Small food and household-goods firms still fill shipping cases by hand at the end of the line. The work is repetitive, hurts backs and is hard to staff. They need a robotic case packing cell: a guarded station that takes cartons from one conveyor and loads them from above into open cases on another. Case erector and sealer are other machines.

Each cell is built to order for one customer's line, about 40 a year, to sell near €48,000 with a making cost under €28,000. The maker has a general machine-building shop for cutting, forming, welding, machining and assembly. Local suppliers cast, mould, extrude, grind, print and coat, and trade houses deliver motion, air and electrical parts.

The hall is dry, 5 to 40 °C, with board dust. The line's own tunnels or light curtains protect the conveyor openings, and their stop signals must act on the cell. The cell must be set in place without a crane.

| Need | Target or limit |
|---|---|
| Cartons | 220 × 190 × 90 mm, 0.8 kg, single file, against the case flow |
| Largest case | 465 × 425 × 455 mm, 20 cartons, top flaps open |
| Other cases | same width, 300 to 465 mm long, 200 to 455 mm high, reset with hand tools |
| Load at each lift | 10 kg |
| Output | 90 largest cases an hour |
| Conveying heights | cases 605 mm, cartons 660 mm |
| Floor space, doors shut | 3.2 m along the case flow, 2.3 m across |
| Height | 3.1 m |
| Mass | 800 kg |
| Supply | 380 V three-phase, 3.7 kW; air at 6 bar |
| Emergency stop | EN 60204-1, category 1 |

# The design

**Forty seconds for twenty cartons**

Ninety cases an hour is 40 s a case. Lifting cartons singly leaves under 2 s for each there-and-back move, so I lift a layer: four cartons, two by two, five lifts a case. A layer weighs 3.2 kg, but the axes are sized for 10 kg.

**Two lanes, two axes**

Cartons in line with the cases would add at least the 705 mm between the belt's drums to a cell already 2.83 m long. That breaks the 3.2 m limit. The lanes therefore run side by side, 865 mm apart, with layer and case centred on the same cross line. The head only has to move across and down.

A six-axis arm would also do it, but the arm and its controller would take too much of the €28,000, and the extra axes would do nothing here. A two-axis gantry wins on cost.

The case conveyor holds two cases up to the hold-back stop and two beyond the loading stop. 

**Making a layer**

Lane guides funnel the cartons onto a 250 mm belt. Two run up to a stop, an air cylinder pushes them 195 mm onto a table, and the next two stay on the belt beside them. The belt runs at 0.29 m/s, so a layer takes about 4.6 s: two runs of 1.5 s, and 0.8 s each for push and return.

**Traverse**

The stroke is 1,000 mm, of which 768 mm is used between layer and case. I take 50 kg moving, an estimate to be weighed, and 5 m/s². That needs 250 N plus friction. A 750 W servo of 2.4 N m through a 5:1 reducer gives 2.4 × 5 × 0.94 / 0.0239 = 470 N, and 1.5 m/s at 3,000 rpm.

Two beams straddling the mast would balance it, but they need aligning with each other and a second profile to mill. I use one beam, 215 mm to the side. The overhang is 490 N × 0.215 m = 105 N m. Over the 90 mm rail gauge that makes 1.2 kN, shared by two blocks a rail rated at 17.8 kN each. The beam is a sawn aluminium profile with both rail seats milled in one set-up. On its 1,575 mm span it sags less than 0.1 mm under 490 N.

The toothed belt is drawn to 700 N a strand. The pulley then pulls 1.4 kN sideways, so the reducer is ordered with 2 kN output bearings. A full-speed overrun brings 56 J, plus 35 J from the motor's peak force, into a 120 J shock absorber.

**Lift**

The lips must come down to 700 mm above the floor for the bottom layer, 740 mm below their travelling height. A 3.1 m ceiling has room for a single stage, so I leave out a telescope. A ball screw in a fixed aluminium barrel pushes a stainless tube.

With 29 kg moving (again an estimate), the screw needs 29 × (9.81 + 5) = 430 N. The same size of servo gives 2.4 × 2π × 0.87 / 0.020 = 656 N; the rest spins up screw and rotor.

A 20 mm lead gives 1.0 m/s at 3,000 rpm. A 10 mm lead would halve that and push the case cycle past 40 s. The 20 mm screw, 17 mm at its root, whirls near 3,970 rpm over 900 mm with its lower end steadied in the tube. A 16 mm screw would whirl near 3,030 rpm, too close.

Two 25 mm hardened rods keep the head square. They stand 240 mm apart along the traverse, so with the plates at their ends they resist its push as a frame. The head traverses only when raised, with 165 mm of rod below the bushes. Wipers on tube and rail blocks, and sealed bearings on the screw, keep out board dust.

**Gripping**

Eight 40 mm bellows cups, two to a carton, hold 8 × 42 = 336 N. Lifting 10 kg at 5 m/s² takes 148 N, a factor of 2.3. Traversing at the same rate asks more: with a friction of 0.5, 10 × (9.81 + 5/0.5) = 198 N, a factor of 1.7. Sprung stems level out uneven cartons.

**Keeping four flaps out of the way**

The layer has only 7.5 mm a side along the case, so a flap leaning inward would stop it. Fixed ploughs cannot open a flap that lies across the case's path. Two shafts on air-driven rotary actuators swing fingers and bent wires down inside the flaps and spread them into a funnel. Raised, they clear the upright flaps by 26 mm.

The shafts reach in from the far side, because the head comes from the near side. Their bridge hangs on two self-locking lead screws joined by a chain, so one knob raises both ends together.

**Moving the cases**

One 200 W gearmotor turns all 28 rollers through chain loops from roller to roller. Motorised rollers would be neater but cost more. The rollers run at 14 m/min, so the next case covers its 600 mm in 2.5 s. Folded sheet encloses the chains. The cover's eight screws span 2,640 mm, where hole errors add up, so one hole is round and seven are slots along the conveyor.

**Forty a year: no press tools**

At this volume I avoid press tools and moulds, though special profiles such as the beam's need extrusion dies. The frame is 50 × 50 × 3 mm steel tube, sawn, jig-drilled, welded and powder-coated. Panels and doors are laser-cut and folded; welded stops set the doors' shut position. Windows are routed polycarbonate. Bearing seats are milled in 6061 plate. Rails, screw, motors, cylinders, chains and switchgear are bought.

**Cables, stopping and service**

The cabinet hangs outside the frame. Cables leave through its back, run in a tray under the deck, climb the middle posts and reach the head through two energy chains. On a stop the air is dumped and both servos brake; 0.3 s later their torque is cut and the lift brake closes. From 1.5 m/s the working ramp of 5 m/s² would use up all of that 0.3 s, so a stop has to brake at 10 m/s²: 0.15 s, 500 N of the drive's 1,400 N peak, and 10 × (9.81 + 10/0.5) = 298 N of the cups' 336 N. The brake holds 29 kg with 0.91 of its 2.5 N m. A socket takes the line's curtains and stop buttons.

Assembly runs from frame, panels and decks to carton belt, roller bed, flap bridge and beam. The mast, built on a bench, is lowered through the open roof; cabinet, screen and doors follow. The ball nut is greased through a plug in the barrel with the lift 700 mm down.

**Check against the brief**

- Cartons and largest case: layout met; reliable collating and flap opening to be tested.
- Other cases: missed as drawn. The adjusters reach 265 mm long and 155 mm high, but each shorter length needs its own head plate, still to be drawn.
- Load, 10 kg: met by the axes on estimated moving masses. The cups' grip on real board is to be tested, above all in an emergency stop, where little is in hand. Porous board asks for a factor of 2, so the cups must hold 2 × 298 / 8 = 75 N each, and their ejectors must be fed ahead of the dump valve and stay on through a stop; both cost air.
- Output: each lift takes 2 × (0.81 + 0.89 + 0.76) + 0.5 = 5.4 s on average. Five lifts and a 4 s case change make 31 s against 40 s. To be tested; the collator has little time to spare at that pace.
- Conveying heights: met, 605 and 660 mm.
- Floor space: met, 2.83 m with the screen swung out, and 2.07 m over the door handles.
- Height: met, 2.78 m at the top of the lift's cable chain. On a guard of 2.7 m, the most that ISO 13857 can ask here, the 0.24 m lamp would reach 2.94 m.
- Mass: open. The cell as drawn is 670 kg by estimate, but a 2.7 m guard adds about 95 kg: 4.2 m² of 1.5 mm sheet and 10 m of frame tube. That makes 765 kg against 800 kg, too close for an estimate, so the finished cell must be weighed.
- Setting in place without a crane: missed with the cabinet on. An even share on the four castors is 168 kg against 200 kg, but cabinet, screen and arm, about 90 kg by estimate, hang outside and bring that side to about 200 kg a castor, with no reserve for an uneven floor. The cabinet has to come off before the cell is rolled. Stronger castors must end that: on an uneven floor one can carry its whole side, 2 × 200 = 400 kg, plus a share of the taller guard asked for below. If none that strong fits the 80 mm under the foot pads, they must go on higher brackets inside the bottom rails, where the cabinet's side weighs a little more on them.
- Supply: met at rated current, 14.9 A × 220 V = 3.3 kVA; short servo peaks go higher. The cylinders are sized at 6 bar.
- Emergency stop: circuit laid out for category 1; stopping times to be tested.
- Cost: not costed. The two-axis gantry, single beam, single roller motor and die-free sheet work serve it.

Weak spots still to be mended: the lift brake acts through a toothed belt, so if that breaks the lift drops onto its urethane rings, which a fall from the top would overload. A power-off brake of the same 2.5 N m must go on the screw itself, using some of the 0.32 m left under the ceiling. The motor's encoder can't see the belt break, so a sensor on the screw must close the brake at once. The mast runs above an open-topped 1,980 mm guard, so reach-over distances need checking. The guard must rise round it, to a height worked out from ISO 13857, which adds mass and takes the lamp and the screen's arm, with a longer drop tube, up with it. Sheet edges on cabinet, channels and side doors must be broken by hand before folding, and that work is not yet priced.

The model below still shows none of these changes. I won't release it before the screw's brake, the taller guard, the cups with their air feed, the castors and the head plates for shorter cases are in.

design.py (build123d, millimetres) builds the pieces and their assembly, and ends with product, the parts list, where each made piece names the folder of its shop programs. Its other words: bodies: what moves as one, the first standing still; joins: how the copies of a body hold; joints: a tree, each at 0 in the pose drawn; stops: copies that meet at the end of a range; loops: pins that close a linkage; couples: gears, screws, belts and cables; cables: drawn only; order: each copy with the way it comes from, and how far; show: about six seconds of the product at work; carries: the load of its use; yearly: how many are made in a year; spec: the ratings, loads, sizes and flows of such a product; drives: what moves each axis; tools: tool points with their payload. Part 1 of 5:

FILE: design.py
"""Two-axis gantry top-load case packer: guard, gantry, vacuum head, case conveyor, product belt, flap holders and controls.

Cases run along +x, the gantry traverses along y. Sizes come first, then features, pieces, layout and cables.
Screw holes are hole series: the layout places each screw once, and fixings() cuts its holes in every piece that it joins.
"""
import cmath
import functools
import math
from collections import defaultdict
from contextlib import contextmanager

from build123d import *


# ---------------------------------------------------------------- sizes
# Guard
WIDTH, LENGTH, HEIGHT = 940, 2000, 1980
TUBE, TUBE_WALL, TUBE_R = 50, 3, 4
BOTTOM_Z, DECK_RAIL_Z, UPPER_Z, TOP_Z = 100, 400, 1600, HEIGHT - TUBE  # undersides of the rails
SILL_Z, CABINET_RAIL_Z = 1100, 955
MID_Y = 935  # front face of the middle posts
END_BAY, SHORT_BAY, LONG_BAY = WIDTH - 2 * TUBE, MID_Y - TUBE, LENGTH - MID_Y - 2 * TUBE
SHORT_MID, LONG_MID = TUBE + SHORT_BAY / 2, MID_Y + TUBE + LONG_BAY / 2
BAND_H, SKIRT_H, WALL_H = TOP_Z - UPPER_Z - TUBE, DECK_RAIL_Z - BOTTOM_Z - TUBE, UPPER_Z - CABINET_RAIL_Z - TUBE
BEARER_YS = (85, 1800)
PANEL_T, PANEL_FLANGE, PANEL_GAP, PANEL_PLAY = 1.5, 30, 1.5, 1
DECK_T, DECK_EDGE, DECK_SCREW_X = 3, 15, 35
DECK_Z = DECK_RAIL_Z + TUBE + DECK_T
PAD_T, PAD_L, CASTOR_OFFSET = 20, 170, 110
FOOT_D, FOOT_H, FOOT_STUD = 80, 35, 100
DOOR_T, DOOR_FLANGE, DOOR_GAP = 2, 20, 3
FRONT_DOOR_H, REAR_DOOR_H, SIDE_DOOR_H = TOP_Z - DECK_RAIL_Z - TUBE, UPPER_Z - BOTTOM_Z - TUBE, UPPER_Z - SILL_Z - TUBE
TALL_WINDOW, SIDE_WINDOW, WINDOW_R = (245, 560), (320, 335), 25
FRONT_WINDOWS, REAR_WINDOWS = (-372, 372), (-348, 348)
PANE_T, PANE_LAP, PANE_STUD = 5, 25, 12
HINGE_L, HINGE_LEAF, HINGE_T, HINGE_KNUCKLE, HINGE_PITCH = 50, 22, 5, 12, 30
HANDLE_PITCH, DOOR_SWINGS = 96, {"Front": 160, "Rear": 160, "Side": 120}  # the side doors stay clear of cases on the outfeed
DOOR_SWITCH_X, DOOR_SWITCH_H, DOOR_SWITCH_GAP, EARTH_PAD_T = -85, 16, 1, 10
DOOR_STOP_L, DOOR_STOP_H, DOOR_STOP_T = 100, 20, 5

# Traverse
BEAM_X, BEAM_W, BEAM_H, BEAM_Y0, BEAM_Y1 = 690, 120, 112, 115, 1770
BEAM_TOP = UPPER_Z + BEAM_H
RAIL_W, SEAT_W, SEAT_DEPTH = 20, 21, 2
RAIL_Z = BEAM_TOP - SEAT_DEPTH
RAIL_Y, RAIL_L, RAIL_GAUGE, RAIL_PITCH, RAIL_HOLES = 1000, 1360, 90, 60, 23
BLOCK_H, BLOCK_SPAN = 30, 220
MAST_X, MAST_Y = 475, 1405
TRAVERSE_MIN, TRAVERSE_MAX = 500, 1500
CARRIAGE_T, CARRIAGE_L, CARRIAGE_X0, CARRIAGE_X1 = 20, 330, -70, 290
CARRIAGE_Z = RAIL_Z + BLOCK_H
CARRIAGE_TOP = CARRIAGE_Z + CARRIAGE_T
PULLEY_TEETH, BELT_PITCH, PULLEY_OD, PULLEY_FLANGE, BELT_BACK = 30, 5, 46.6, 51, 1.7  # HTD 5M
PULLEY_X, DRIVE_Y, IDLER_Y, PULLEY_Z = 800, 185, 1745, BEAM_TOP + 17
MOUNT_T, REDUCER_L, REDUCER_RATIO = 12, 110, 5
BUFFER_STROKE, BUFFER_THREAD, BUFFER_BLOCK, IDLER_TRAVEL, TENSION_POST_T = 25, (25, 1.5), (100, 20, 60), 6, 20
LIMIT_YS = (TRAVERSE_MIN - CARRIAGE_L / 2 + 60, TRAVERSE_MAX + 60, TRAVERSE_MAX + CARRIAGE_L / 2 - 45)  # front limit, home, rear limit; the drive stops in 40
BEAM_COVER_Y, BEAM_COVER_L, BEAM_COVER_H, BEAM_COVER_T = LIMIT_YS[0] + 20, LIMIT_YS[1] - LIMIT_YS[0] - 40, 20, 2
SERVO_LENGTHS, PLUG_UP, PLUG_XS = (140, 185), 36, (50, 63)  # without and with brake; power and encoder sockets
SERVO, SERVO_PILOT, SERVO_PCD, SERVO_SHAFT = 80, 70, 90, 19  # 80 mm servo flange
CHAIN_W, CHAIN_H, CHAIN_LINK, CHAIN_PAD, CHAIN_BEND = 50, 28, 45, 2, 60
CROSS_CHAIN_X, CROSS_CHAIN_R, CROSS_CHAIN_LINKS, CROSS_CHAIN_ENDS = 857, 59, 21, (985, 1365)
TRAY_Y, TRAY_L = 260, 725
TROUGH_Y, TROUGH_L, LIMIT_SWITCH_H = 790, 220, CARRIAGE_Z - BEAM_TOP - 2

# Lift
STROKE, OVERTRAVEL, SCREW_LEAD = 770, 10, 20  # between the buffers; above the working top
LIFT_DOWN = STROKE - OVERTRAVEL
BARREL, BARREL_BORE, BARREL_L, BARREL_SCREWS = 60, 50, 897, 44
MAST_FOOT_T, BEARING_BLOCK_T, SPIGOT_L = 20, 24, 3
BARREL_Z = CARRIAGE_TOP + MAST_FOOT_T
CAP_Z = BARREL_Z + BARREL_L + BEARING_BLOCK_T
CAP_L, CAP_W, CAP_H, CAP_FLOOR, LID_T, LIFT_CENTRES = 160, 80, 50, 10, 5, 80
ROD_D, ROD_SPAN, BUSH_L, RING_L = 25, 240, 112, 40
CAP_SLACKEN, CAP_TIGHTEN, FAIRLEAD_D, FAIRLEAD_Y = 4, 2, 54, 5
HUB_RELIEF_D, HUB_RELIEF_DEPTH = 30, 1.5  # in the belt case's floor, under the screw pulley's hub
RING_SQUEEZE = 14  # room in the barrel beyond each buffer; 30 J at full speed take 10
TIE_Z, TIE_T, TIE_REACH = CARRIAGE_TOP + BUSH_L + RING_L + LIFT_DOWN, 12, 70
THRUST_D, THRUST_WALL, HOLDER_L, BALL_NUT_L, BALL_THREAD_L = 32, 3, 40, 53, 887
HOLDER_Z = BARREL_Z + SPIGOT_L + RING_SQUEEZE + LIFT_DOWN
HOLDER_COLLAR, HOLDER_SEAT, MAGNET_L, SET_SCREW_DOWN, REED_X, REED_H = 8, 42, 6, 8, -15, 7
GUIDE_RING_L = HOLDER_L - HOLDER_COLLAR - MAGNET_L
REED_PAST = 4  # each switch sits so far beyond its buffer and answers from 5 before it
REED_ZS = [HOLDER_Z + HOLDER_COLLAR + MAGNET_L / 2 + lift for lift in (-LIFT_DOWN - REED_PAST, OVERTRAVEL + REED_PAST)]  # bottom and top limit
NIPPLE_UP, SERVICE_DOWN = 26, 700  # the ball nut's nipple stands behind the barrel's plug with the lift so far down
GREASE_Z = HOLDER_Z + HOLDER_L + NIPPLE_UP - SERVICE_DOWN
BREATHER_Z = BARREL_Z + BARREL_L - 15  # above the piston's travel, behind the motor
WIPER_T, WIPER_LEDGE, WIPER_PLAY = 4, 2, 0.5  # the wiper is shut in between a ledge of the carriage and the gland bush
GLAND_L = MAST_FOOT_T + CARRIAGE_T - WIPER_LEDGE - WIPER_T - WIPER_PLAY
SADDLE_ZS = (1950, 2175, 2400)
LIFT_CHAIN_R, LIFT_CHAIN_LINKS, LIFT_CHAIN_ENDS = 46, 26, (1795, 2602)
LIFT_CHAIN_X = TIE_REACH + 4 + CHAIN_PAD + CHAIN_H / 2 + LIFT_CHAIN_R
GUIDE_BACK, GUIDE_L = LIFT_CHAIN_X + LIFT_CHAIN_R + CHAIN_H / 2 + CHAIN_PAD, 500

# Head
FLANGE_Z, LIFT_PLATE_T, HEAD_T, HEAD_SIZE, HEAD_SQUARE = 1575, 20, 10, (300, 350), 80
ROD_Z = FLANGE_Z + LIFT_PLATE_T
CUPS = [(x, y) for x in (-115, 115) for y in (-150, -50, 50, 150)]
STEM_DROP, STEM_PORT, CUP_H, EJECTOR_X = 76, 32, 49, 78
LIP_Z = FLANGE_Z - HEAD_T - STEM_DROP - CUP_H

# Case conveyor
NEAR_Y, FAR_Y, CONVEYOR_X, CONVEYOR_L = 1115, 1825, -895, 2770
CHANNEL_H, CHANNEL_T, CHANNEL_FLANGE = 160, 3, 40
CHANNEL_TOP, BETWEEN_WEBS = DECK_Z + CHANNEL_H, FAR_Y - NEAR_Y - 2 * CHANNEL_T
ROLLER_D, ROLLER_Z, ROLLER_PITCH, ROLLERS, FIRST_ROLLER = 50, 580, 100, 28, -860
ROLLER_TOP = ROLLER_Z + ROLLER_D / 2
SPROCKET_TEETH, LINK_PITCH, SPROCKET_ROWS = 13, 9.525, (27, 12)  # ISO 606 06B
SPROCKET_R = LINK_PITCH / 2 / math.sin(math.pi / SPROCKET_TEETH)
DRIVEN_ROLLER, GEARMOTOR_Z = 22, 365
GEARMOTOR_X = FIRST_ROLLER + (DRIVEN_ROLLER + 0.5) * ROLLER_PITCH
GUARD_TOP, GUARD_BOTTOM, GUARD_H, GUARD_DEPTH = 220, 120, 132, 38
STAND_XS, LEG, LEG_Z, STAND_BAR_Z = (-777, -121, 1750), 40, 95, 215
TIE_XS = (-875, -350, 150, 850, 1200, 1855)
GUIDE_Z, GUIDE_ROD_L, GUIDE_DEPTH, BRACKET_OUT = 660, 300, 18, 40
GUIDE_FACES = {"Infeed": (1211, 1641), "Outfeed": (1212, 1648)}  # on the far side, fence and outfeed step back, so no end catches a case
INFEED_GUIDE, OUTFEED_GUIDE = (-900, 970), (765, 1110)  # start, length
INFEED_BRACKETS, OUTFEED_BRACKETS = (-700, -200), (990, 1385, 1780)
CASE_L, CASE_W, CASE_H, FLAP_H, BOARD = 465, 425, 455, 215, 5
CASE_Y, CASE_XS, FLAP_SLOT = 1430, (MAST_X, 1505), 7
STOP_X, HOLD_BACK_X, SHORT_STROKE, PUSH_STROKE = 690, 90, 50, 200
CLAMP_OUT, SHELF_STUDS, HOSE_SLOT = 45, 136, (26, 100)  # the clamp meets the case with 5 of its stroke left
CLAMP_Y = CASE_Y - CASE_W / 2 - CLAMP_OUT - 27
FENCE_X, FENCE_L, EYE_XS, EYE_Z = 75, 685, (95, 640, 735), 700  # eyes: case waiting, case at the stop, exit
COVER_T, COVER_EDGE, HUB_NOTCH, PAN_FLOOR, DUCT_W = 1.5, CHANNEL_FLANGE + 2, 30, 550, 156  # the chains' closed case
COVER_SCREW_XS, PAN_TAB_XS, PAN_TAB_W = (-810, -410, -10, 290, 690, 1090, 1490, 1830), (-810, -410, -10, 390, 790, 1190, 1590, 1845), 36
COVER_SCREW_IN, COVER_DATUM_X, COVER_SLOT_TRAVEL = 22, COVER_SCREW_XS[4], 4  # one round hole locates the cover, the others are slots along it
CLAMP_Z = CHANNEL_TOP + COVER_T + 27

# Product belt and collator
BELT_Y, BELT_W, BELT_TOP, BELT_T, DRUM_D, DRUM_XS = 565, 250, 660, 2, 60, (185, 890)
DRUM_Z = BELT_TOP - BELT_T - DRUM_D / 2
SIDE_GAP, SIDE_T, TAKE_UP_T, TAKE_UP_L, TAKE_UP_TRAVEL = 260, 10, 14, 84, 10
CROWN, CROWN_L, JACK_BACK, JACK_T, JACK_SCREW_L = 1, 64, 68, 16, 40
LANE_W, LANE_MOUTH, LANE_XS, LANE_T, LANE_Z = 195, 256, (702, 760, 902), 15, BELT_TOP + 3  # throat's end, knee and mouth of the lane guides
DEAD_PLATE_X, DEAD_PLATE_W = 919, 24
TRESTLE_XS, PUSHER_POST_Y, PUSHER_RAIL_Z = (400, 900), 190, 790
BED_X, BED_L, TABLE_X, TABLE_L, ROW_STOP_X = 225, 625, 230, 470, 255
ROW_STOP_SHIFTS, ROW_STOP_SCREWS = (-5, 200), (185, 305)  # for cases 470 to 265 long
PUSHER_W, SOLE_LENGTHS, BED_SCREWS = 350, (620, 300), (290, 590, 780)
PRODUCT_BOX, LAYERS, ROW_GAP, ROW_EYE_X, ROW_EYE_UP = (220, 190, 90), 5, 5, 681, 27
PICK_Y, PUSHER_Y = BELT_Y + (PRODUCT_BOX[1] + ROW_GAP) / 2, BELT_Y - PRODUCT_BOX[1] / 2 - ROW_GAP - 15

# Flap holders
COLUMN_Y, COLUMN_D, COLUMN_TOP, COLUMN_CAP_T, LEAD_OFFSET = 1890, 25, 1160, 12, 47
LEAD_TOP, LEAD_SPAN = COLUMN_TOP + COLUMN_CAP_T, WIDTH - 2 * (DECK_SCREW_X + LEAD_OFFSET)
HEIGHT_CHAIN_Z, SPROCKET_PIN = DECK_Z + 37, -16
BRIDGE_Z, BRIDGE_W, BRIDGE_H, BRIDGE_DOWN, SLIDER_W = 1100, 40, 80, 300, 50
SLIDER_SEAT = 58  # the bush stands out below the slider and meets the stop collar
SLIDER_BUSH_Z = BRIDGE_Z - 30 + SLIDER_SEAT - BUSH_L
FLAP_XS, FLAP_Z, FLAP_SHAFT_D, FLAP_SHAFT_L, UPRIGHT_T = (190, 760), 1345, 20, 640, 12
FINGER_SPAN, FINGER_DROP, FINGER_T, FINGER_CLAMP_W, LEAD_PITCH = 250, 150, 6, 36, 4
WIRE_D, WIRE_LEGS, WIRE_R, WIRE_SPAN, WIRE_BEND, WIRE_TILT = 8, (100, 105), 20, 370, 55, 35
WIRE_IN, WIRE_DROP = (FINGER_CLAMP_W - WIRE_D) / 2, FINGER_DROP - 5
UPRIGHT_SCREWS, UPRIGHT_STEPS = (60, 40), 7  # the infeed upright moves in steps of half its screws' pitch for shorter cases

# Cabinet, screen and lamp
CABINET_D, CABINET_L, CABINET_H, CABINET_T = 275, 985, 910, 2
CABINET_MID = BOTTOM_Z + CABINET_H / 2
CONTROLS_X, PILOT_Z, ISOLATOR_Z, CONTROLLER_Z, FAN_Z, VENT_Z, INLET_Z = -152, 955, 896, 778, 619, 488, 161
CONTROLLER_SIZE, CONTROLLER_PITCH, ISOLATOR_D, FAN_D = (54, 80), 80, 56, 88
LOCK_Y, LOCK_Z, PIVOT_INSET, CABINET_DOOR_GAP = 70, 545, 14, 5
CABINET_DOOR_FLANGE, REBATE_W, REBATE_BACK, GASKET_W, GASKET_T, GASKET_SQUEEZE = 25, 42, 37, 15, 8, 2.5
REBATE_LIP, TONGUE_BACK = CABINET_T + GASKET_T - GASKET_SQUEEZE, REBATE_BACK + 3.3
OPENING_L, OPENING_H = CABINET_L - 2 * CABINET_T, CABINET_H - 2 * CABINET_T
ARM_X, ARM_Y, ARM_ANGLE, ARM_REACH, ARM_RISE, ARM_TUBE = 65, 990, 215, 793, 68, (60, 45)
ARM_Z, DROP_L = HEIGHT + 10, 285
ARM_SWING, ARM_STOP_R = (-100, 30), 39  # the box's handles stay a hand clear of the guard
BOX_W, BOX_H, BOX_D, BOX_TOP, BOX_CORNER = 330, 340, 136, 1655, 30
SCREEN, SCREEN_UP, BUTTONS = (225, 150), 45, ((-65, -80), (65, -80))
LAMP_AT = 82

# Cable and hose ways
CABLE_HOLE_YS, CABLE_Z, CABLE_HOLE_D, WAY_D, SKIRT_HOLE_D = (830, 895), 185, 50, 38, 20
POST_EXITS = {"left": 1850, "right": 1540}
AIR_WAY, ROLLER_MOTOR_WAY = (1767, 315), (1294, 370)  # y and z in the skirts
VALVES, VALVE_PITCH, BELT_MOTOR_WAY, HOSE_Z = (219, 1050), 22, (100, 369), 535
VALVE_COUNT = 6
VALVE_BANK_L = VALVE_COUNT * VALVE_PITCH + 40
BOARD_X, BOARD_Y, DUCTS = -22.5, 450, (235, 60, -240)

# Standard parts
PITCH = {3: 0.5, 4: 0.7, 5: 0.8, 6: 1, 8: 1.25, 10: 1.5, 12: 1.75, 16: 2}
CLEARANCE = {3: 3.4, 4: 4.5, 5: 5.5, 6: 6.6, 8: 9, 10: 11, 12: 13.5}
CAP_HEAD = {3: 5.5, 4: 7, 5: 8.5, 6: 10, 8: 13, 10: 16, 12: 18}
COUNTERBORE = {5: 10, 6: 11, 8: 15, 10: 18, 12: 20}
KEY = {3: 2.5, 4: 3, 5: 4, 6: 5, 8: 6, 10: 8, 12: 10}
WASHER = {5: (10, 1), 6: (12, 1.6), 8: (16, 1.6)}  # outside, thickness
RIVET_NUT, RIVET_HEAD, FLAT_HEAD = {4: (6, 8.7), 5: (7, 9.8), 6: (9, 11.2)}, 0.6, PANEL_PLAY  # hole and length as set; the thread is d + 0.5 long
SCREW_LENGTHS = (8, 10, 12, 14, 16, 20, 25, 30, 35, 40, 50, 60)
BUTTON_HEAD = {3: (5.7, 1.65, 2), 4: (7.6, 2.2, 2.5), 5: (9.5, 2.75, 3), 6: (10.5, 3.3, 4), 8: (14, 4.4, 5)}
BEARING_BORE, BEARING_D, BEARING_W = 15, 32, 9  # 6002 and 7002
CLINCH_HOLE, LEAD_IN = 6.4, 0.5

X, Y, Z = Vector(1, 0, 0), Vector(0, 1, 0), Vector(0, 0, 1)
ORIGIN, CUT = Vector(0, 0, 0), Mode.SUBTRACT
STEEL, SHEET, STAINLESS, ALUMINIUM, EXTRUDED = "mild steel S235", "steel DC01", "stainless steel 304", "aluminium 6061-T6", "aluminium 6063-T6"
PAINT, GREY, BRIGHT, ANODISED, BLACK = "#dcdcd5 paint", "#cfcfd1 paint", "stainless steel", "aluminium", "black plastic"

# ---------------------------------------------------------------- features
PIECES, MAKERS = {}, {}
FIXINGS = defaultdict(dict)  # for each piece, the screws that pass through it or end in it
FEATURES = []  # stock, holes and pockets of the piece built last; its first entry is the piece's name


def register(name, entry, build):
    @functools.wraps(build)
    def make():
        FEATURES[:] = [{"kind": "piece", "name": name}]
        return build()
    PIECES[name], MAKERS[name] = entry, make
    return make


def title(build):
    return build.__name__[5:].replace("_", " ").capitalize()


def made(material, finish, **more):
    return lambda build: register(title(build), {"folder": build.__name__[5:], "material": material, "finish": finish, **more}, build)


def bought(what, material, finish, grams, **more):
    return lambda build: register(title(build), {"bought": what, "material": material, "finish": finish, "grams": grams, **more}, build)


def place(at=ORIGIN, z=Z, x=None):
    return Location(Plane(origin=at, x_dir=x if x is not None else X if abs(z.X) < 0.9 else Y, z_dir=z))


def rounded(vector, digits=4):
    return [round(v, digits) + 0 for v in vector]


def polar(radius, degrees, z=0):
    return Vector(radius * math.cos(math.radians(degrees)), radius * math.sin(math.radians(degrees)), z)


def circle_of(diameter, z=0, count=4, start=45):
    return [polar(diameter / 2, start + 360 * k / count, z) for k in range(count)]


def grid(dx, dy, z=0, x=0, y=0):
    """The corners of a rectangle; two points if one side is 0."""
    return [Vector(x + u, y + v, z) for u in sorted({-dx / 2, dx / 2}) for v in sorted({-dy / 2, dy / 2})]


def rect(w, h, r=0, x=0, y=0):
    return [(x + u * w / 2, y + v * h / 2, r) for u, v in ((-1, -1), (1, -1), (1, 1), (-1, 1))]


def mirrored(half):
    """A closed outline from its right half."""
    return half + [(-p[0], *p[1:]) for p in half[::-1]]


def sketch_of(outline, plane=Plane.XY):
    """A polygon of (x, y) or (x, y, corner radius)."""
    if sum(a[0] * b[1] - a[1] * b[0] for a, b in zip(outline, outline[1:] + outline[:1])) < 0:
        outline = outline[::-1]
    with BuildSketch(plane) as sketch:
        Polygon(*[p[:2] for p in outline], align=None)
        for radius in sorted({p[2] for p in outline if len(p) > 2 and p[2]}):
            corners = [p for p in outline if p[2:] == (radius,)]
            fillet([v for v in sketch.vertices() if any(math.dist((v.X, v.Y), p[:2]) < 1e-4 for p in corners)], radius)
    return sketch.sketch


def prism(outline, z0, z1, mode=Mode.ADD, plane=Plane.XY):
    extrude(sketch_of(outline, plane.offset(z0)), amount=z1 - z0, dir=plane.z_dir, mode=mode)


def slab(x0, x1, y0, y1, z0, z1, mode=Mode.ADD):
    with Locations(((x0 + x1) / 2, (y0 + y1) / 2, (z0 + z1) / 2)):
        Box(abs(x1 - x0), abs(y1 - y0), abs(z1 - z0), mode=mode)


def rounds(d, start, end, spots=(ORIGIN,), way=Z, mode=Mode.ADD):
    """Cylinders along way, from start to end measured from each spot."""
    with Locations(*[place(Vector(p) + way * ((start + end) / 2), way) for p in spots]):
        Cylinder(d / 2, abs(end - start), mode=mode)


def slots(d, travel, z0, z1, spots=(ORIGIN,), angle=0, mode=CUT):
    with BuildSketch(Plane.XY.offset(z0)) as sketch:
        with Locations(*[(Vector(p).X, Vector(p).Y) for p in spots]):
            SlotCenterToCenter(travel, d, rotation=angle)
    extrude(sketch.sketch, amount=z1 - z0, dir=Z, mode=mode)


def spun(profile, mode=Mode.ADD):
    """A profile of (radius, z) revolved about z."""
    revolve(sketch_of(profile, Plane.XZ), Axis.Z, mode=mode)


def hole(d, at, way, depth, through=True, **more):
    """A drilled hole. more: thread (its pitch), ream, sink (counterbore: d, depth) or cone (countersink d)."""
    return {"kind": "hole", "d": d, "at": Vector(at), "way": way, "depth": depth, "through": through, **more}


def drill(*holes):
    cutters = []
    for h in holes:
        r, depth, pitch = h["d"] / 2, h["depth"], h.get("thread", 0)
        line = [(0, 0), (r, 0), (r, depth)]
        if "sink" in h:
            line[1:2] = [(h["sink"][0] / 2, 0), (h["sink"][0] / 2, h["sink"][1]), (r, h["sink"][1])]
        if "cone" in h:
            line[1:2] = [(h["cone"] / 2, 0), (r, h["cone"] / 2 - r)]
        if pitch and not h["through"]:  # the core hole runs three pitches past the thread
            r, depth = r - pitch / 2, depth + 3 * pitch
            line += [(r, h["depth"]), (r, depth)]
        line.append((0, depth if h["through"] else depth + 0.6 * r))
        section = Face(Wire.make_polygon([(u, 0, v) for u, v in line]))
        cutters.append(Solid.revolve(section, 360, Axis.Z).moved(Location(Plane(origin=h["at"], z_dir=h["way"]))))
    if cutters:
        add(cutters, mode=CUT)
    FEATURES.extend(holes)


def thread(d, pitch, z0, z1, male=True):
    """A plain thread on the z axis of a bought piece."""
    rounds(d, z0, z1, mode=Mode.ADD if male else CUT)
    FEATURES.append({"kind": "thread", "male": male, "d": d, "thread": pitch, "at": Z * z0, "way": Z, "depth": z1 - z0})


def bore(d, at, way, depth, fit=False, through=False):
    """A milled round seat; a fit is bored H7 and has a lead-in."""
    rounds(d, 0, depth, [at], way, CUT)
    if fit:
        with Locations(place(Vector(at) + way * (LEAD_IN / 2), way)):
            Cone(d / 2 + LEAD_IN, d / 2, LEAD_IN, mode=CUT)
    FEATURES.append({"kind": "bore", "d": d, "at": Vector(at), "way": way, "depth": depth, "fit": fit, "through": through})


def pocket(w, h, r, at, way, depth, through=False, along=X):
    """A milled pocket, w long and h wide; a slot if r is half its width."""
    with BuildSketch(Plane(place(at, way, along))) as sketch:
        SlotOverall(w, h) if 2 * r >= h else RectangleRounded(w, h, r)
    extrude(sketch.sketch, amount=depth, dir=way, mode=CUT)
    FEATURES.append({"kind": "pocket", "w": w, "h": h, "r": r, "at": Vector(at), "way": way, "along": along, "depth": depth, "through": through})


def fixings(part):
    """The hole series of this piece: clearance holes where a screw passes, tapped holes where it ends."""
    def crossings(at, way):
        found = sorted({round((p - at).dot(way), 3) for p, _ in part.part.find_intersection_points(Axis(at, way))})
        return [t for t in found if t > -0.01]

    holes = []
    for f in FIXINGS[FEATURES[0]["name"]].values():
        at, way, d, reach = f["at"], f["way"], f["d"], f["reach"]
        if f["tapped"]:
            enter, leave = crossings(at, way)[:2]
            depth = math.ceil(reach - enter + 2 * f["pitch"])
            through = leave - enter < depth + 3 * f["pitch"] + 0.3 * d + 1
            holes.append(hole(d, at + way * enter, way, leave - enter if through else depth, through, thread=f["pitch"]))
        elif met := [t for t in crossings(at, way) if t <= reach]:
            across = Plane(origin=at, z_dir=way)
            met += [t for p in circle_of(f["clear"] - 0.2, start=0) for t in crossings(across.from_local_coords(p), way) if t <= reach]
            holes.append(hole(f["clear"], at + way * min(met), way, max(met) - min(met), **(f["head"] if min(met) < 0.01 else {})))
    drill(*{(h["d"], *rounded(h["at"] + h["way"] * h["depth"] / 2, 1)): h for h in holes}.values())


def stock(section, length, mitre=0):
    """A sawn length along z; mitre shortens its +x side at both ends."""
    kind, over = section["type"], section["w"] / 2 if mitre else 0
    if kind in ("round", "tube"):
        rounds(section["d"], 0, length)
        if kind == "tube":
            rounds(section["d"] - 2 * section["wall"], 0, length, mode=CUT)
    elif kind == "polygon":
        prism(section["outline"], 0, length)
        for void in section.get("holes", []):
            prism(void, 0, length, CUT)
        if "bore" in section:
            rounds(section["bore"], 0, length, mode=CUT)
    else:
        w, h, r, wall = section["w"], section["h"], section.get("r", 0), section.get("wall")
        prism(rect(w, h, r), -over, length + over)
        if wall:
            prism(rect(w - 2 * wall, h - 2 * wall, max(r - wall, 0)), -over, length + over, CUT)
        if mitre:
            prism([(-w, -w), (w, w), (w, length - w), (-w, length + w)], -h, h, Mode.INTERSECT, Plane.XZ)
    FEATURES.append({"kind": "stock", "section": section, "length": length, "mitre": mitre})


def box_section(w, h, wall):
    return {"type": "box", "w": w, "h": h, "wall": wall, "r": TUBE_R}


def flat_section(w, h):
    return {"type": "rect", "w": w, "h": h}


def round_section(d):
    return {"type": "round", "d": d}


def fold(line, t, z0, z1, radius=None, plane=Plane.XY):
    """Bent sheet, t thick on the left of line, with an inside radius of one thickness unless given."""
    radius, points = radius or t, [Vector(p) for p in line]
    ways = [(b - a).normalized() for a, b in zip(points, points[1:])]
    right, left = [], []
    for p, before, after in zip(points, ways[:1] + ways, ways + ways[-1:]):
        turn = before.cross(after).Z
        q = p + Z.cross(before + after) * (t / (1 + before.dot(after)))
        radii = (0, 0) if abs(turn) < 1e-6 else (radius + t, radius) if turn > 0 else (radius, radius + t)
        right.append((p.X, p.Y, radii[0]))
        left.append((q.X, q.Y, radii[1]))
    prism(right + left[::-1], z0, z1, plane=plane)


def pan(w, h, flange, t):
    """A sheet with its face on z = 0, four flanges folded up and relieved corners."""
    for across, along, plane in ((w, h, Plane.XZ), (h, w, Plane.YZ)):
        fold([(-across / 2, flange), (-across / 2, 0), (across / 2, 0), (across / 2, flange)], t, 3 * t - along / 2, along / 2 - 3 * t, plane=plane)


def turned(outside, inside=()):
    """Steps of (diameter, length) along z, outside and in the bore, with a lead-in at both ends; a taper also has its last diameter."""
    def line(steps, sign):
        points, z = [], 0
        for d, length, *taper in steps:
            points += [(d / 2, z), ((taper[0] if taper else d) / 2, z + length)]
            z += length
        (first, _), (last, _) = points[0], points[-1]
        return [(first - sign * LEAD_IN, 0), (first, LEAD_IN), *points[1:-1], (last, z - LEAD_IN), (last - sign * LEAD_IN, z)]

    outer = line(outside, 1)
    inner = line(inside, -1) if inside else []
    spun(outer + (inner[::-1] or [(0, outer[-1][1]), (0, 0)]))
    FEATURES.append({"kind": "turned", "outer": outer, "inner": inner})


def keyed(d, key, z0, z1, mode=Mode.ADD):
    """A shaft with its DIN 6885 key towards +x, or the bore and keyway that take it."""
    play = 0.02 if mode == CUT else 0
    rounds(d + play, z0, z1, mode=mode)
    slab(0, d / 2 + 0.4 * key + 10 * play, -(key + play) / 2, (key + play) / 2, z0, z1, mode)


def plate(outline, t):
    with BuildPart() as part:
        prism(outline, 0, t)
        FEATURES.append({"kind": "outline", "outline": outline})
        fixings(part)
    return part.part


def bar(section, length, mitre=0):
    with BuildPart() as part:
        stock(section, length, mitre)
        fixings(part)
    return part.part


def bent(line, t, length, radius=None):
    with BuildPart() as part:
        fold(line, t, 0, length, radius)
        fixings(part)
    return part.part


def turning(outside, inside=()):
    with BuildPart() as part:
        turned(outside, inside)
        fixings(part)
    return part.part


def ring(outside, inside, length):
    with BuildPart() as part:
        rounds(outside, 0, length)
        rounds(inside, 0, length, mode=CUT)
    return part.part


def block(outline, t):
    """The milled body of a piece that takes seats and pockets."""
    prism(outline, 0, t)
    FEATURES.append({"kind": "outline", "outline": outline})


# ---------------------------------------------------------------- standard parts
def hexagon(flats):
    return [tuple(polar(flats / math.sqrt(3), 60 * k))[:2] for k in range(6)]


def screw(kind, d, length, washer=False):
    shank = [(0, -length), (d / 2 - 0.5, -length), (d / 2, 0.5 - length)]
    with BuildPart() as part:
        if kind == "Cap":
            r = CAP_HEAD[d] / 2
            spun(shank + [(d / 2, 0), (r, 0), (r, 0.9 * d), (r - 0.08 * d, d), (0, d)])
            prism(hexagon(KEY[d]), 0.45 * d, d, CUT)
        elif kind == "Button":
            head, high, key = BUTTON_HEAD[d]
            spun(shank + [(d / 2, 0), (head / 2, 0), (head / 2, 0.15 * high), (0.43 * head, 0.55 * high), (0.25 * head, high), (0, high)])
            prism(hexagon(key), 0.4 * high, high, CUT)
        else:
            spun(shank + [(d / 2, -0.62 * d), (1.12 * d, 0), (0, 0)])
            prism(hexagon(BUTTON_HEAD[d][2]), -0.4 * d, 0, CUT)
        if washer:  # captive, rolled on under the head
            outside, thick = WASHER[d]
            rounds(outside, -thick, 0)
            thread(d, PITCH[d], 0.5 - length, -thick)
    return part.part


def nut(d, flats, high, insert=0):
    with BuildPart() as part:
        prism(hexagon(flats), 0, high)
        if insert:
            spun([(0, high), (0.47 * flats, high), (0.4 * flats, insert), (0, insert)])
        rounds(d, 0, insert or high, mode=CUT)
    return part.part


def rivet_nut(d, flat=False):
    """As set, flush in its countersink or with a flat head on the wall; the fold behind the wall is left out."""
    body, long = RIVET_NUT[d]
    head = [(0, FLAT_HEAD), (d, FLAT_HEAD), (d, 0), (body / 2, 0)] if flat else [(0, 0), (body / 2 + RIVET_HEAD, 0), (body / 2, -RIVET_HEAD)]
    with BuildPart() as part:
        spun(head + [(body / 2, -long), (0, -long)])
        rounds(d + 0.6, d + 0.5 - long, FLAT_HEAD, mode=CUT)
        thread(d, PITCH[d], -long, d + 0.5 - long, male=False)
    return part.part


def clinch_nut():
    with BuildPart() as part:
        rounds(8.7, 0, 2)
        rounds(CLINCH_HOLE, -0.9, 0)
        rounds(5, -0.9, 2, mode=CUT)
    return part.part


def set_screw(d, length):
    with BuildPart() as part:
        rounds(d, -length, 0)
        prism(hexagon(d / 2), -d / 2, 0, CUT)
    return part.part


for size, grams in ((4, 1), (5, 1.4), (6, 2.9)):
    register(f"Rivet nut M{size}", {"bought": f"knurled blind rivet nut M{size}, small countersunk head, for walls to 3.5", "material": "zinc steel", "finish": "zinc steel", "grams": grams},
             lambda d=size: rivet_nut(d))
register("Flat rivet nut M5", {"bought": "knurled blind rivet nut M5, flat head 10 x 1, for walls to 3.5", "material": "zinc steel", "finish": "zinc steel", "grams": 1.8}, lambda: rivet_nut(5, flat=True))
register("Stop nut M8", {"bought": "ISO7040 M8"}, lambda: nut(8, 13, 6.8, 9.2))
register("Lock nut M14", {"bought": "ISO4035 M14x1"}, lambda: nut(14, 21, 7))
register("Lock nut M16", {"bought": "ISO4035 M16"}, lambda: nut(16, 24, 8))
register("Dowel", {"bought": "ISO2338 8x28"}, lambda: turning([(8, 28)]))
register("Set screw", {"bought": "ISO4026 M4x5"}, lambda: set_screw(4, 5))
register("Jack screw", {"bought": f"ISO4026 M6x{JACK_SCREW_L}"}, lambda: set_screw(6, JACK_SCREW_L))
register("Clinch stud", {"bought": "STUD M4x12", "finish": PAINT}, lambda: bar(round_section(4), 12))
register("Clinch nut", {"bought": "CLINCH M5"}, clinch_nut)
register("Shelf stud", {"bought": "STUD M6x20"}, lambda: bar(round_section(6), 20))
register("Standoff", {"bought": "STANDOFF M6x20"}, lambda: ring(8.7, 6, 20))
register("Bearing outer ring", {"bought": "BEARING 6002"}, lambda: ring(BEARING_D, 20.6, BEARING_W))
register("Bearing inner ring", {"bought": "BEARING 6002"}, lambda: ring(20.4, BEARING_BORE, BEARING_W))


@bought("coiled spring pin 5 x 35, ISO 8750, 0.3 over its hole when free", "spring steel", "blackened steel", 3)
def make_cross_pin():
    return ring(5, 3.3, 35)


def flanged_nut(d, flange, flats, high):
    with BuildPart() as part:
        rounds(flange, 0, 1)
        prism(hexagon(flats), 1, high)
        thread(d, PITCH[d], 0, high, male=False)
    return part.part


@bought("serrated flange nut M4, steel", "steel", "zinc steel", 1.2)
def make_flange_nut():
    return flanged_nut(4, 10, 7, 4.5)


@bought("serrated flange nut M6, DIN 6923, steel", "steel", "zinc steel", 3.3)
def make_setting_nut():  # holds the row stop and the clamp's shelf in their slots
    return flanged_nut(6, 14, 10, 6)


@bought("shaft end washer 6.4 x 24 x 2", "steel", "zinc steel", 6.5)
def make_end_washer():
    return ring(24, 6.4, 2)


@bought("shaft end washer 8.4 x 20 x 4", "steel", "zinc steel", 8)
def make_idler_washer():
    return ring(20, 8.4, 4)


@bought("slit clamping shaft collar 25 x 45 x 15", "steel", "blackened steel", 112)
def make_shaft_collar():
    with BuildPart() as part:
        turned([(45, 15)], [(ROD_D, 15)])
        slab(0, 23, -0.8, 0.8, 0, 15, CUT)
        rounds(11, 6, 23, [(17.5, 0, 7.5)], Y, CUT)
        drill(hole(CLEARANCE[6], (17.5, 6, 7.5), -Y, 5.2), hole(6, (17.5, -0.8, 7.5), -Y, 17, thread=PITCH[6]))
    return part.part


# ---------------------------------------------------------------- guard
FRAME_TUBE = box_section(TUBE, TUBE, TUBE_WALL)
POST_L = TOP_Z - BOTTOM_Z


@made(STEEL, PAINT)
def make_front_left_post():
    return bar(FRAME_TUBE, POST_L)


@made(STEEL, PAINT)
def make_front_right_post():
    return bar(FRAME_TUBE, POST_L)


@made(STEEL, PAINT)
def make_rear_left_post():
    return bar(FRAME_TUBE, POST_L)


@made(STEEL, PAINT)
def make_rear_right_post():
    return bar(FRAME_TUBE, POST_L)


@made(STEEL, PAINT)
def make_short_bottom_rail():
    return bar(FRAME_TUBE, SHORT_BAY)


@made(STEEL, PAINT)
def make_short_deck_rail():
    return bar(FRAME_TUBE, SHORT_BAY)


@made(STEEL, PAINT)
def make_cabinet_rail():
    return bar(FRAME_TUBE, SHORT_BAY)


@made(STEEL, PAINT)
def make_door_sill():
    return bar(FRAME_TUBE, SHORT_BAY)


@made(STEEL, PAINT)
def make_short_left_upper_rail():
    return bar(FRAME_TUBE, SHORT_BAY)


@made(STEEL, PAINT)
def make_short_right_upper_rail():
    return bar(FRAME_TUBE, SHORT_BAY)


@made(STEEL, PAINT)
def make_long_bottom_rail():
    return bar(FRAME_TUBE, LONG_BAY)


@made(STEEL, PAINT)
def make_long_deck_rail():
    return bar(FRAME_TUBE, LONG_BAY)


@made(STEEL, PAINT)
def make_long_upper_rail():
    return bar(FRAME_TUBE, LONG_BAY)


@made(STEEL, PAINT)
def make_front_bottom_rail():
    return bar(FRAME_TUBE, END_BAY)


@made(STEEL, PAINT)
def make_front_deck_rail():
    return bar(FRAME_TUBE, END_BAY)


@made(STEEL, PAINT)
def make_rear_upper_rail():
    return bar(FRAME_TUBE, END_BAY)


@made(STEEL, PAINT)
def make_rear_bottom_rail():
    return bar(FRAME_TUBE, END_BAY)


@made(STEEL, PAINT)
def make_cross_rail():
    return bar(FRAME_TUBE, END_BAY)


@made(STEEL, PAINT)
def make_left_top_rail():
    return bar(FRAME_TUBE, LENGTH - TUBE, 45)


@made(STEEL, PAINT)
def make_right_top_rail():
    return bar(FRAME_TUBE, LENGTH - TUBE, 45)


@made(STEEL, PAINT)
def make_front_top_rail():
    return bar(FRAME_TUBE, WIDTH - TUBE, 45)


@made(STEEL, PAINT)
def make_rear_top_rail():
    return bar(FRAME_TUBE, WIDTH - TUBE, 45)


def wired_post(hand, inward):
    """Cables climb inside it, between two holes in its inner face."""
    with BuildPart() as part:
        stock(FRAME_TUBE, POST_L)
        drill(*[hole(WAY_D, inward * (TUBE / 2) + Z * (z - BOTTOM_Z), -inward, TUBE_WALL) for z in (CABLE_Z, POST_EXITS[hand])])
        fixings(part)
    return part.part


@made(STEEL, PAINT)
def make_middle_left_post():
    return wired_post("left", X)


@made(STEEL, PAINT)
def make_middle_right_post():
    return wired_post("right", -X)


@made("galvanised steel DX51D", "zinc steel")
def make_cable_tray():
    return bent([(-62, 50), (-62, 0), (62, 0), (62, 50)], 1.5, END_BAY + 36)


@made(STEEL, PAINT)
def make_foot_pad():
    return plate(rect(TUBE, PAD_L, TUBE_R, y=(PAD_L - TUBE) / 2), PAD_T)


@made(STEEL, PAINT)
def make_beam_pad():
    return plate(rect(BEAM_W, 130, 5, y=40), MOUNT_T)


@made(STEEL, PAINT)
def make_tension_post():  # takes the traverse belt's pull
    return bar(flat_section(40, TENSION_POST_T), BEAM_TOP + 20 - UPPER_Z - TUBE)


@made(STEEL, PAINT)
def make_earth_pad():  # its face and thread are masked from the coat
    return plate(rect(30, 50, 3), EARTH_PAD_T)


@made(STEEL, PAINT)
def make_arm_pad():
    with BuildPart() as part:
        prism(rect(120, 120, 8), 0, ARM_Z - HEIGHT)
        rounds(26, 0, ARM_Z - HEIGHT, mode=CUT)  # cable way
        fixings(part)
    return part.part


@made(STEEL, PAINT)
def make_lamp_gusset():
    with BuildPart() as part:
        prism([(0, 0), (115, 0), (115, 6), (6, 115), (0, 115)], 0, 6)
        rounds(16, 0, 6, [(LAMP_AT - TUBE, LAMP_AT - TUBE)], mode=CUT)  # cable way
        fixings(part)
    return part.part


FOOT = "machine foot with conical base 80 and levelling stud M16 x 100, 800 kg"


@bought(FOOT, "PA6", BLACK, 60)
def make_foot_base():
    with BuildPart() as part:
        spun([(0, 0), (FOOT_D / 2, 0), (FOOT_D / 2, 8, 2), (18, 19), (14, 26), (0, 26)])
    return part.part


@bought(FOOT, "zinc steel", "zinc steel", 200)
def make_foot_stud():
    with BuildPart() as part:
        prism(hexagon(24), 26, FOOT_H)
        thread(16, PITCH[16], FOOT_H, FOOT_H + FOOT_STUD)
    return part.part


CASTOR, CASTOR_AXLE = "swivel castor 55 mm, nylon wheel, stem M12, 200 kg", (0, -25, -47)


@bought(CASTOR, "zinc steel", "zinc steel", 260)
def make_castor_fork():
    with BuildPart() as part:
        prism([(22, -12), (-36, -12), (-36, -56, 8), (-14, -56, 8)], -18, 18, plane=Plane.YZ)
        slab(-15, 15, -40, 30, -60, -15, CUT)
        rounds(48, -12, 0)
        rounds(8, -20, 20, [CASTOR_AXLE], X)
        thread(12, PITCH[12], 0, 16)
    return part.part


@bought(CASTOR, "PA6", "#d8d2b0 plastic", 70)
def make_castor_wheel():
    with BuildPart() as part:
        rounds(55, -14.9, 14.9, [CASTOR_AXLE], X)
        fillet(part.edges().filter_by(GeomType.CIRCLE), 4)
        rounds(8.1, -15, 15, [CASTOR_AXLE], X, CUT)
    return part.part


def deck(bay, middle, way):
    with BuildPart() as part:
        prism(rect(WIDTH - 2 * DECK_EDGE, bay - 4, 3), 0, DECK_T)
        rounds(WAY_D, 0, DECK_T, [(way[0] - WIDTH / 2, way[1] - middle)], mode=CUT)  # cable way
        fixings(part)
    return part.part


@made(STAINLESS, BRIGHT)
def make_front_deck():
    return deck(SHORT_BAY, SHORT_MID, BELT_MOTOR_WAY)


@made(STAINLESS, BRIGHT)
def make_rear_deck():
    return deck(LONG_BAY, LONG_MID, VALVES)


def panel(bay, high, way=None):
    with BuildPart() as part:
        pan(bay - 2 * PANEL_GAP, high - PANEL_PLAY, PANEL_FLANGE, PANEL_T)
        if way:
            rounds(SKIRT_HOLE_D, 0, PANEL_T, [(way[0], way[1] - BOTTOM_Z - TUBE - (high - PANEL_PLAY) / 2)], mode=CUT)  # cable way
        fixings(part)
    return part.part


@made(SHEET, PAINT)
def make_short_band():
    return panel(SHORT_BAY, BAND_H)


@made(SHEET, PAINT)
def make_long_band():
    return panel(LONG_BAY, BAND_H)


@made(SHEET, PAINT)
def make_rear_band():
    return panel(END_BAY, BAND_H)


@made(SHEET, PAINT)
def make_wall_panel():
    return panel(SHORT_BAY, WALL_H)


@made(SHEET, PAINT)
def make_front_skirt():
    return panel(END_BAY, SKIRT_H)


@made(SHEET, PAINT)
def make_short_skirt():
    return panel(SHORT_BAY, SKIRT_H)


@made(SHEET, PAINT)
def make_air_skirt():
    return panel(LONG_BAY, SKIRT_H, (AIR_WAY[0] - LONG_MID, AIR_WAY[1]))


@made(SHEET, PAINT)
def make_long_skirt():
    return panel(LONG_BAY, SKIRT_H, (LONG_MID - ROLLER_MOTOR_WAY[0], ROLLER_MOTOR_WAY[1]))


def leaf_width(bay):
    return (bay - 3 * DOOR_GAP) / 2


def door(bay, high, window, heights):
    with BuildPart() as part:
        pan(leaf_width(bay), high - 2 * DOOR_GAP, DOOR_FLANGE, DOOR_T)
        for y in heights:
            prism(rect(*window, WINDOW_R, y=y), 0, DOOR_T, CUT)
        fixings(part)
    return part.part


@made(SHEET, PAINT)
def make_front_door():
    return door(END_BAY, FRONT_DOOR_H, TALL_WINDOW, FRONT_WINDOWS)


@made(SHEET, PAINT)
def make_rear_door():
    return door(END_BAY, REAR_DOOR_H, TALL_WINDOW, REAR_WINDOWS)


@made(SHEET, PAINT)
def make_side_door():
    return door(SHORT_BAY, SIDE_DOOR_H, SIDE_WINDOW, (0,))


@made("PC", "#1c6fb4 clear")
def make_tall_pane():
    return plate(rect(TALL_WINDOW[0] + 2 * PANE_LAP, TALL_WINDOW[1] + 2 * PANE_LAP, 10), PANE_T)


@made("PC", "#1c6fb4 clear")
def make_side_pane():
    return plate(rect(SIDE_WINDOW[0] + 2 * PANE_LAP, SIDE_WINDOW[1] + 2 * PANE_LAP, 10), PANE_T)


HINGE, HINGE_PIN = "die-cast surface hinge 44 x 50", [(0, 0, HINGE_KNUCKLE / 2 + 0.5)]


@bought(HINGE, "zinc", "chrome", 55)
def make_hinge_frame_leaf():
    with BuildPart() as part:
        prism(rect(HINGE_LEAF - 2, HINGE_L, 3, x=-HINGE_LEAF / 2 - 1), 0, HINGE_T)
        rounds(HINGE_KNUCKLE, -HINGE_L / 2, HINGE_L / 2, HINGE_PIN, Y)
        slab(-7, 7, -10.1, 10.1, 0, 14, CUT)
        rounds(5, -11, 11, HINGE_PIN, Y)
        fixings(part)
    return part.part


@bought(HINGE, "zinc", "chrome", 38)
def make_hinge_door_leaf():
    with BuildPart() as part:
        prism(rect(HINGE_LEAF - 7, HINGE_L, 3, x=HINGE_LEAF / 2 + 3.5), 0, HINGE_T)
        slab(2, 10, -10, 10, 0, HINGE_T)
        rounds(HINGE_KNUCKLE, -10, 10, HINGE_PIN, Y)
        rounds(5.1, -10, 10, HINGE_PIN, Y, CUT)
        fixings(part)
    return part.part


@bought("bow handle, 96 centres, M4", "stainless steel", BRIGHT, 85)
def make_door_handle():
    with BuildPart() as part:
        with BuildLine(Plane.YZ):
            FilletPolyline((-HANDLE_PITCH / 2, 0), (-HANDLE_PITCH / 2, 32), (HANDLE_PITCH / 2, 32), (HANDLE_PITCH / 2, 0), radius=12)
        with BuildSketch(Plane((0, -HANDLE_PITCH / 2, 0))):
            Circle(5)
        sweep()
        fixings(part)
    return part.part


@bought("two-channel safety door switch 24 V with holding magnet 30 N", "PBT", "#d8b400 plastic", 30)
def make_door_switch():  # it stands clear of the shut leaf
    return plate(rect(50, 20, 2), DOOR_SWITCH_H)


@bought("coded holding magnet for a guard door, two M3 inserts", "PBT", "#d8b400 plastic", 24)
def make_door_magnet():
    return plate(rect(50, 14, 2), 12)


@made(STEEL, PAINT)
def make_door_stop():  # both leaves shut on one above and one below
    return bar(flat_section(DOOR_STOP_H, DOOR_STOP_T), DOOR_STOP_L)


@bought("magnetic door catch 60 N", "PA6", BLACK, 35)
def make_door_catch():  # stronger than the switch's magnet, so a pull on the handle opens the switch first
    return plate(rect(50, 20, 2), DOOR_SWITCH_H)


@bought("striker block for a magnetic catch, two M3", "steel", "zinc steel", 64)
def make_catch_striker():
    return plate(rect(50, 14, 2), 12)

# ---------------------------------------------------------------- traverse
def grooved(w, h, places, wide, deep, sides=(0, 2), r=2):
    """The outline of a profile with grooves along some of its sides, which count anticlockwise from +x."""
    outline = []
    for side in range(4):
        out, along = (h / 2, w / 2) if side % 2 else (w / 2, h / 2)
        notches = [(out - sunk, p + k * wide / 2, 0) for p in places if side in sides for sunk, k in ((0, -1), (deep, -1), (deep, 1), (0, 1))]
        for u, v, radius in notches + [(out, along, r)]:
            corner = complex(u, v) * 1j ** side
            outline.append((corner.real, corner.imag, radius))
    return outline


@made(EXTRUDED, ANODISED)
def make_beam():
    voids, length = [rect(49, BEAM_H - 22, 3, x, 1) for x in (-27.5, 27.5)], BEAM_Y1 - BEAM_Y0
    with BuildPart() as part:
        stock({"type": "polygon", "outline": grooved(BEAM_W, BEAM_H, (-32, 0, 32), 8, 3), "holes": voids}, length)
        for spot in grid(RAIL_GAUGE, 0, RAIL_Y - BEAM_Y0, (SEAT_W - RAIL_W) / 2, -BEAM_H / 2):  # both rail seats and their datum shoulders are milled in one set-up
            pocket(RAIL_L + 14, SEAT_W, 5, spot, Y, SEAT_DEPTH, along=Z)
        fixings(part)
    return part.part


@made(EXTRUDED, ANODISED)
def make_beam_cover():  # it lies between the rails and carries the switches' lead
    return bar(box_section(40, BEAM_COVER_H, BEAM_COVER_T), BEAM_COVER_L)


RAIL = "profile rail 20, 1360 long, with two standard carriages, 17.8 kN"


def rail_section(play):
    side = RAIL_W / 2 + play
    return mirrored([(side, -play), (side, 8), (side - 2.7, 10), (side - 2.7, 12), (side, 14), (side, 16.6 + play), (side - 1, 17.5 + play)])


@bought(RAIL, "bearing steel", "ground steel", 3000)
def make_profile_rail():
    with BuildPart() as part:
        prism(rail_section(0), -RAIL_L / 2, RAIL_L / 2, plane=Plane.XZ)
        fixings(part)
    return part.part


@bought(RAIL, "bearing steel", "ground steel", 300)
def make_rail_block():
    with BuildPart() as part:
        prism(rect(44, 50.5), 4.6, BLOCK_H)
        prism(rect(42.6, 77.5), 4.6, BLOCK_H - 1.3)  # end caps with wipers
        rounds(6, 38, 46, [(0, 0, 23.5)], Y)  # grease nipple
        prism(rail_section(0.05), -40, 40, CUT, Plane.XZ)
        fixings(part)
    return part.part


@made(ALUMINIUM, ANODISED)
def make_carriage_plate():
    with BuildPart() as part:
        block(rect(CARRIAGE_X1 - CARRIAGE_X0, CARRIAGE_L, 6, x=(CARRIAGE_X0 + CARRIAGE_X1) / 2), CARRIAGE_T)
        bore(40.15, Z * CARRIAGE_T, -Z, CARRIAGE_T - WIPER_LEDGE, fit=True)  # pilot of the mast and seat of the wiper
        bore(THRUST_D + 4, Z * CARRIAGE_T, -Z, CARRIAGE_T, through=True)
        for spot in grid(0, ROD_SPAN, CARRIAGE_T):
            bore(ROD_D + 2, spot, -Z, CARRIAGE_T, through=True)
        bore(FAIRLEAD_D, (LIFT_CHAIN_X - LIFT_CHAIN_R, FAIRLEAD_Y, CARRIAGE_T), -Z, CARRIAGE_T, fit=True, through=True)  # air and cable to the head
        fixings(part)
    return part.part


@bought("bell-mouthed nylon cable bush for a 54 mm hole, 20 long", "PA6", BLACK, 16)
def make_fairlead():
    r = FAIRLEAD_D / 2 + 0.02
    with BuildPart() as part:
        spun([(r - 4, -CARRIAGE_T, 3), (r, -CARRIAGE_T), (r, 0), (r + 3, 0), (r + 3, 3), (r - 4, 3, 5)])
    return part.part


@made(ALUMINIUM, ANODISED)
def make_buffer_block():
    return bar(flat_section(*BUFFER_BLOCK[:2]), BUFFER_BLOCK[2])


@bought("hydraulic shock absorber M25 x 1.5, stroke 25, 120 J", "steel", "blackened steel", 290)
def make_buffer():  # 50 kg at 1.5 m/s bring 56 J, and the drive's peak 35 J more; body and plunger as one piece
    with BuildPart() as part:
        spun([(0, 0), (4, 0), (4, BUFFER_STROKE, 1), (0, BUFFER_STROKE)])
        thread(*BUFFER_THREAD, -95, 0)
        prism(hexagon(21), -105, -95)
    return part.part


@bought("lock nut M25 x 1.5", "steel", "blackened steel", 24)
def make_buffer_nut():
    with BuildPart() as part:
        prism(hexagon(32), 0, 8)
        thread(*BUFFER_THREAD, 0, 8, male=False)
    return part.part


@bought("inductive proximity switch 24 V PNP, block type, 4 mm on all metals", "PBT", "#e07818 plastic", 22)
def make_limit_switch():  # the carriage plate passes 2 above it
    with BuildPart() as part:
        prism(rect(34, 18, 2), 0, 10)
        prism(rect(18, 18), 10, LIMIT_SWITCH_H)
        fixings(part)
    return part.part


@made(ALUMINIUM, ANODISED)
def make_drive_plate():
    with BuildPart() as part:
        block(rect(210, 100, 6, x=-55), MOUNT_T)
        bore(52, Z * MOUNT_T, -Z, MOUNT_T, through=True)  # the reducer comes out with its pulley on
        bore(60, ORIGIN, Z, 3.5, fit=True)  # its pilot
        fixings(part)
    return part.part


@made(STEEL, "zinc steel")
def make_idler_plate():
    with BuildPart() as part:
        prism(rect(185, 60, 6, -67.5, 5), 0, MOUNT_T)
        slots(9, 2 * IDLER_TRAVEL, 0, MOUNT_T, grid(64, 0, x=BEAM_X - PULLEY_X), 90)  # belt tension
        fixings(part)
    return part.part


@made("steel C45", "blackened steel")
def make_idler_pin():
    return turning([(20, 5), (BEARING_BORE, 29)], [(8.5, 34)])


@made("steel C45", "blackened steel")
def make_idler_spacer():
    return turning([(20, 30 - 2 * BEARING_W)], [(BEARING_BORE + 0.2, 30 - 2 * BEARING_W)])


def servo(long):
    """Stator, end shields, encoder cover and plugs behind the flange on z = 0."""
    with BuildPart() as part:
        prism(rect(SERVO, SERVO, 6), 30 - long, 0)
        for corner in grid(SERVO, SERVO):
            prism(rect(28, 28, 6, corner.X, corner.Y), 30 - long, -10, CUT)
        prism(rect(70, 70, 24), -long, 30 - long)
        rounds(SERVO_PILOT - 0.04, 0, 3)
        rounds(20, 30, 71, [Z * (PLUG_UP - long)], -X)
        rounds(11, 0, 14, [(-x, 0, PLUG_UP - long) for x in PLUG_XS], Y)
        rounds(24.1, 35 - long, 3, mode=CUT)
        rounds(45, -95.1, -14.9, mode=CUT)
        fixings(part)
    return part.part


def servo_rotor():
    with BuildPart() as part:
        rounds(44, -95, -15)
        rounds(24, -100, 10)
        keyed(SERVO_SHAFT, 6, 10, 37)
        fixings(part)
    return part.part


TRAVERSE_SERVO = "AC servo motor 750 W, 220 V, 2.4 N m, 3000 rpm, 80 flange, 17-bit absolute encoder"
LIFT_SERVO = TRAVERSE_SERVO + ", 24 V spring brake 2.5 N m"
REDUCER = "planetary reducer size 80, 5:1, 50 N m, reinforced output bearings for 2 kN radial at mid-shaft"


@bought(TRAVERSE_SERVO, "aluminium and steel", ANODISED, 1900)
def make_traverse_motor():
    return servo(SERVO_LENGTHS[0])


@bought(TRAVERSE_SERVO, "steel", "bright steel", 1000)
def make_traverse_rotor():
    return servo_rotor()


@bought(REDUCER, "aluminium and steel", "blackened steel", 1500)
def make_reducer_housing():
    with BuildPart() as part:
        rounds(80, -75, 0)
        rounds(59.96, 0, 3)
        prism(rect(SERVO, SERVO, 6), -REDUCER_L, -75)
        rounds(SERVO_PILOT, -REDUCER_L, 4 - REDUCER_L, mode=CUT)
        rounds(25.1, -20, 3, mode=CUT)
        rounds(50.2, -62.1, -19.9, mode=CUT)
        rounds(34.1, -REDUCER_L, -62, mode=CUT)
        fixings(part)
    return part.part


@bought(REDUCER, "steel", "bright steel", 600)
def make_reducer_output():
    with BuildPart() as part:
        rounds(50, -50, -20)
        rounds(25, -20, PULLEY_Z - BEAM_TOP)
        keyed(20, 6, PULLEY_Z - BEAM_TOP, 46)
        fixings(part)
    return part.part


@bought(REDUCER, "steel", "bright steel", 300)
def make_reducer_input():
    with BuildPart() as part:
        rounds(44, -62, -50.1)
        rounds(34, 11 - REDUCER_L, -62)
        keyed(SERVO_SHAFT, 6, 11 - REDUCER_L, 39 - REDUCER_L, CUT)
    return part.part


def toothed_rim(z0, z1, flanged=True):
    """Thirty 5M teeth, plain or between two flanges."""
    step = 360 / PULLEY_TEETH
    gap = ((PULLEY_OD / 2, -0.33), (PULLEY_OD / 2 - 2.1, -0.17), (PULLEY_OD / 2 - 2.1, 0.17), (PULLEY_OD / 2, 0.33))
    prism([tuple(polar(r, (k + part) * step))[:2] for k in range(PULLEY_TEETH) for r, part in gap], z0, z1)
    if flanged:
        rounds(PULLEY_FLANGE, 0, 1.5, [Z * z0, Z * (z1 - 1.5)])


def belt_loop(centres, wide, inside, t):
    with BuildPart() as part:
        slots(inside + 2 * t, centres, -wide / 2, wide / 2, [(centres / 2, 0)], mode=Mode.ADD)
        slots(inside, centres, -wide / 2, wide / 2, [(centres / 2, 0)])
    return part.part


@bought("timing pulley HTD 5M, 30 teeth, 25 mm belt, bore 20, keyway", "aluminium 6061", ANODISED, 105)
def make_traverse_pulley():
    with BuildPart() as part:
        toothed_rim(0, 30)
        keyed(20, 6, 0, 30, CUT)
    return part.part


@bought("idler pulley HTD 5M, 30 teeth, 25 mm belt, bored for two 6002", "aluminium 6061", ANODISED, 70)
def make_idler_pulley():
    with BuildPart() as part:
        toothed_rim(0, 30)
        rounds(28, 0, 30, mode=CUT)
        rounds(BEARING_D - 0.02, 0, BEARING_W, [ORIGIN, Z * (30 - BEARING_W)], mode=CUT)
    return part.part


@bought("timing belt HTD 5M, 25 wide, 3270 long, steel cords", "rubber", "black rubber", 260)
def make_traverse_belt():
    return belt_loop(IDLER_Y - DRIVE_Y, 25, PULLEY_OD, BELT_BACK)


@made(ALUMINIUM, ANODISED)
def make_belt_anchor():
    return plate(rect(90, 54, 3), 10)


@bought("toothed belt clamp plate HTD 5M, 25 wide", "aluminium 6061", ANODISED, 75)
def make_belt_clamp():
    return plate(rect(90, 54, 3), 6)
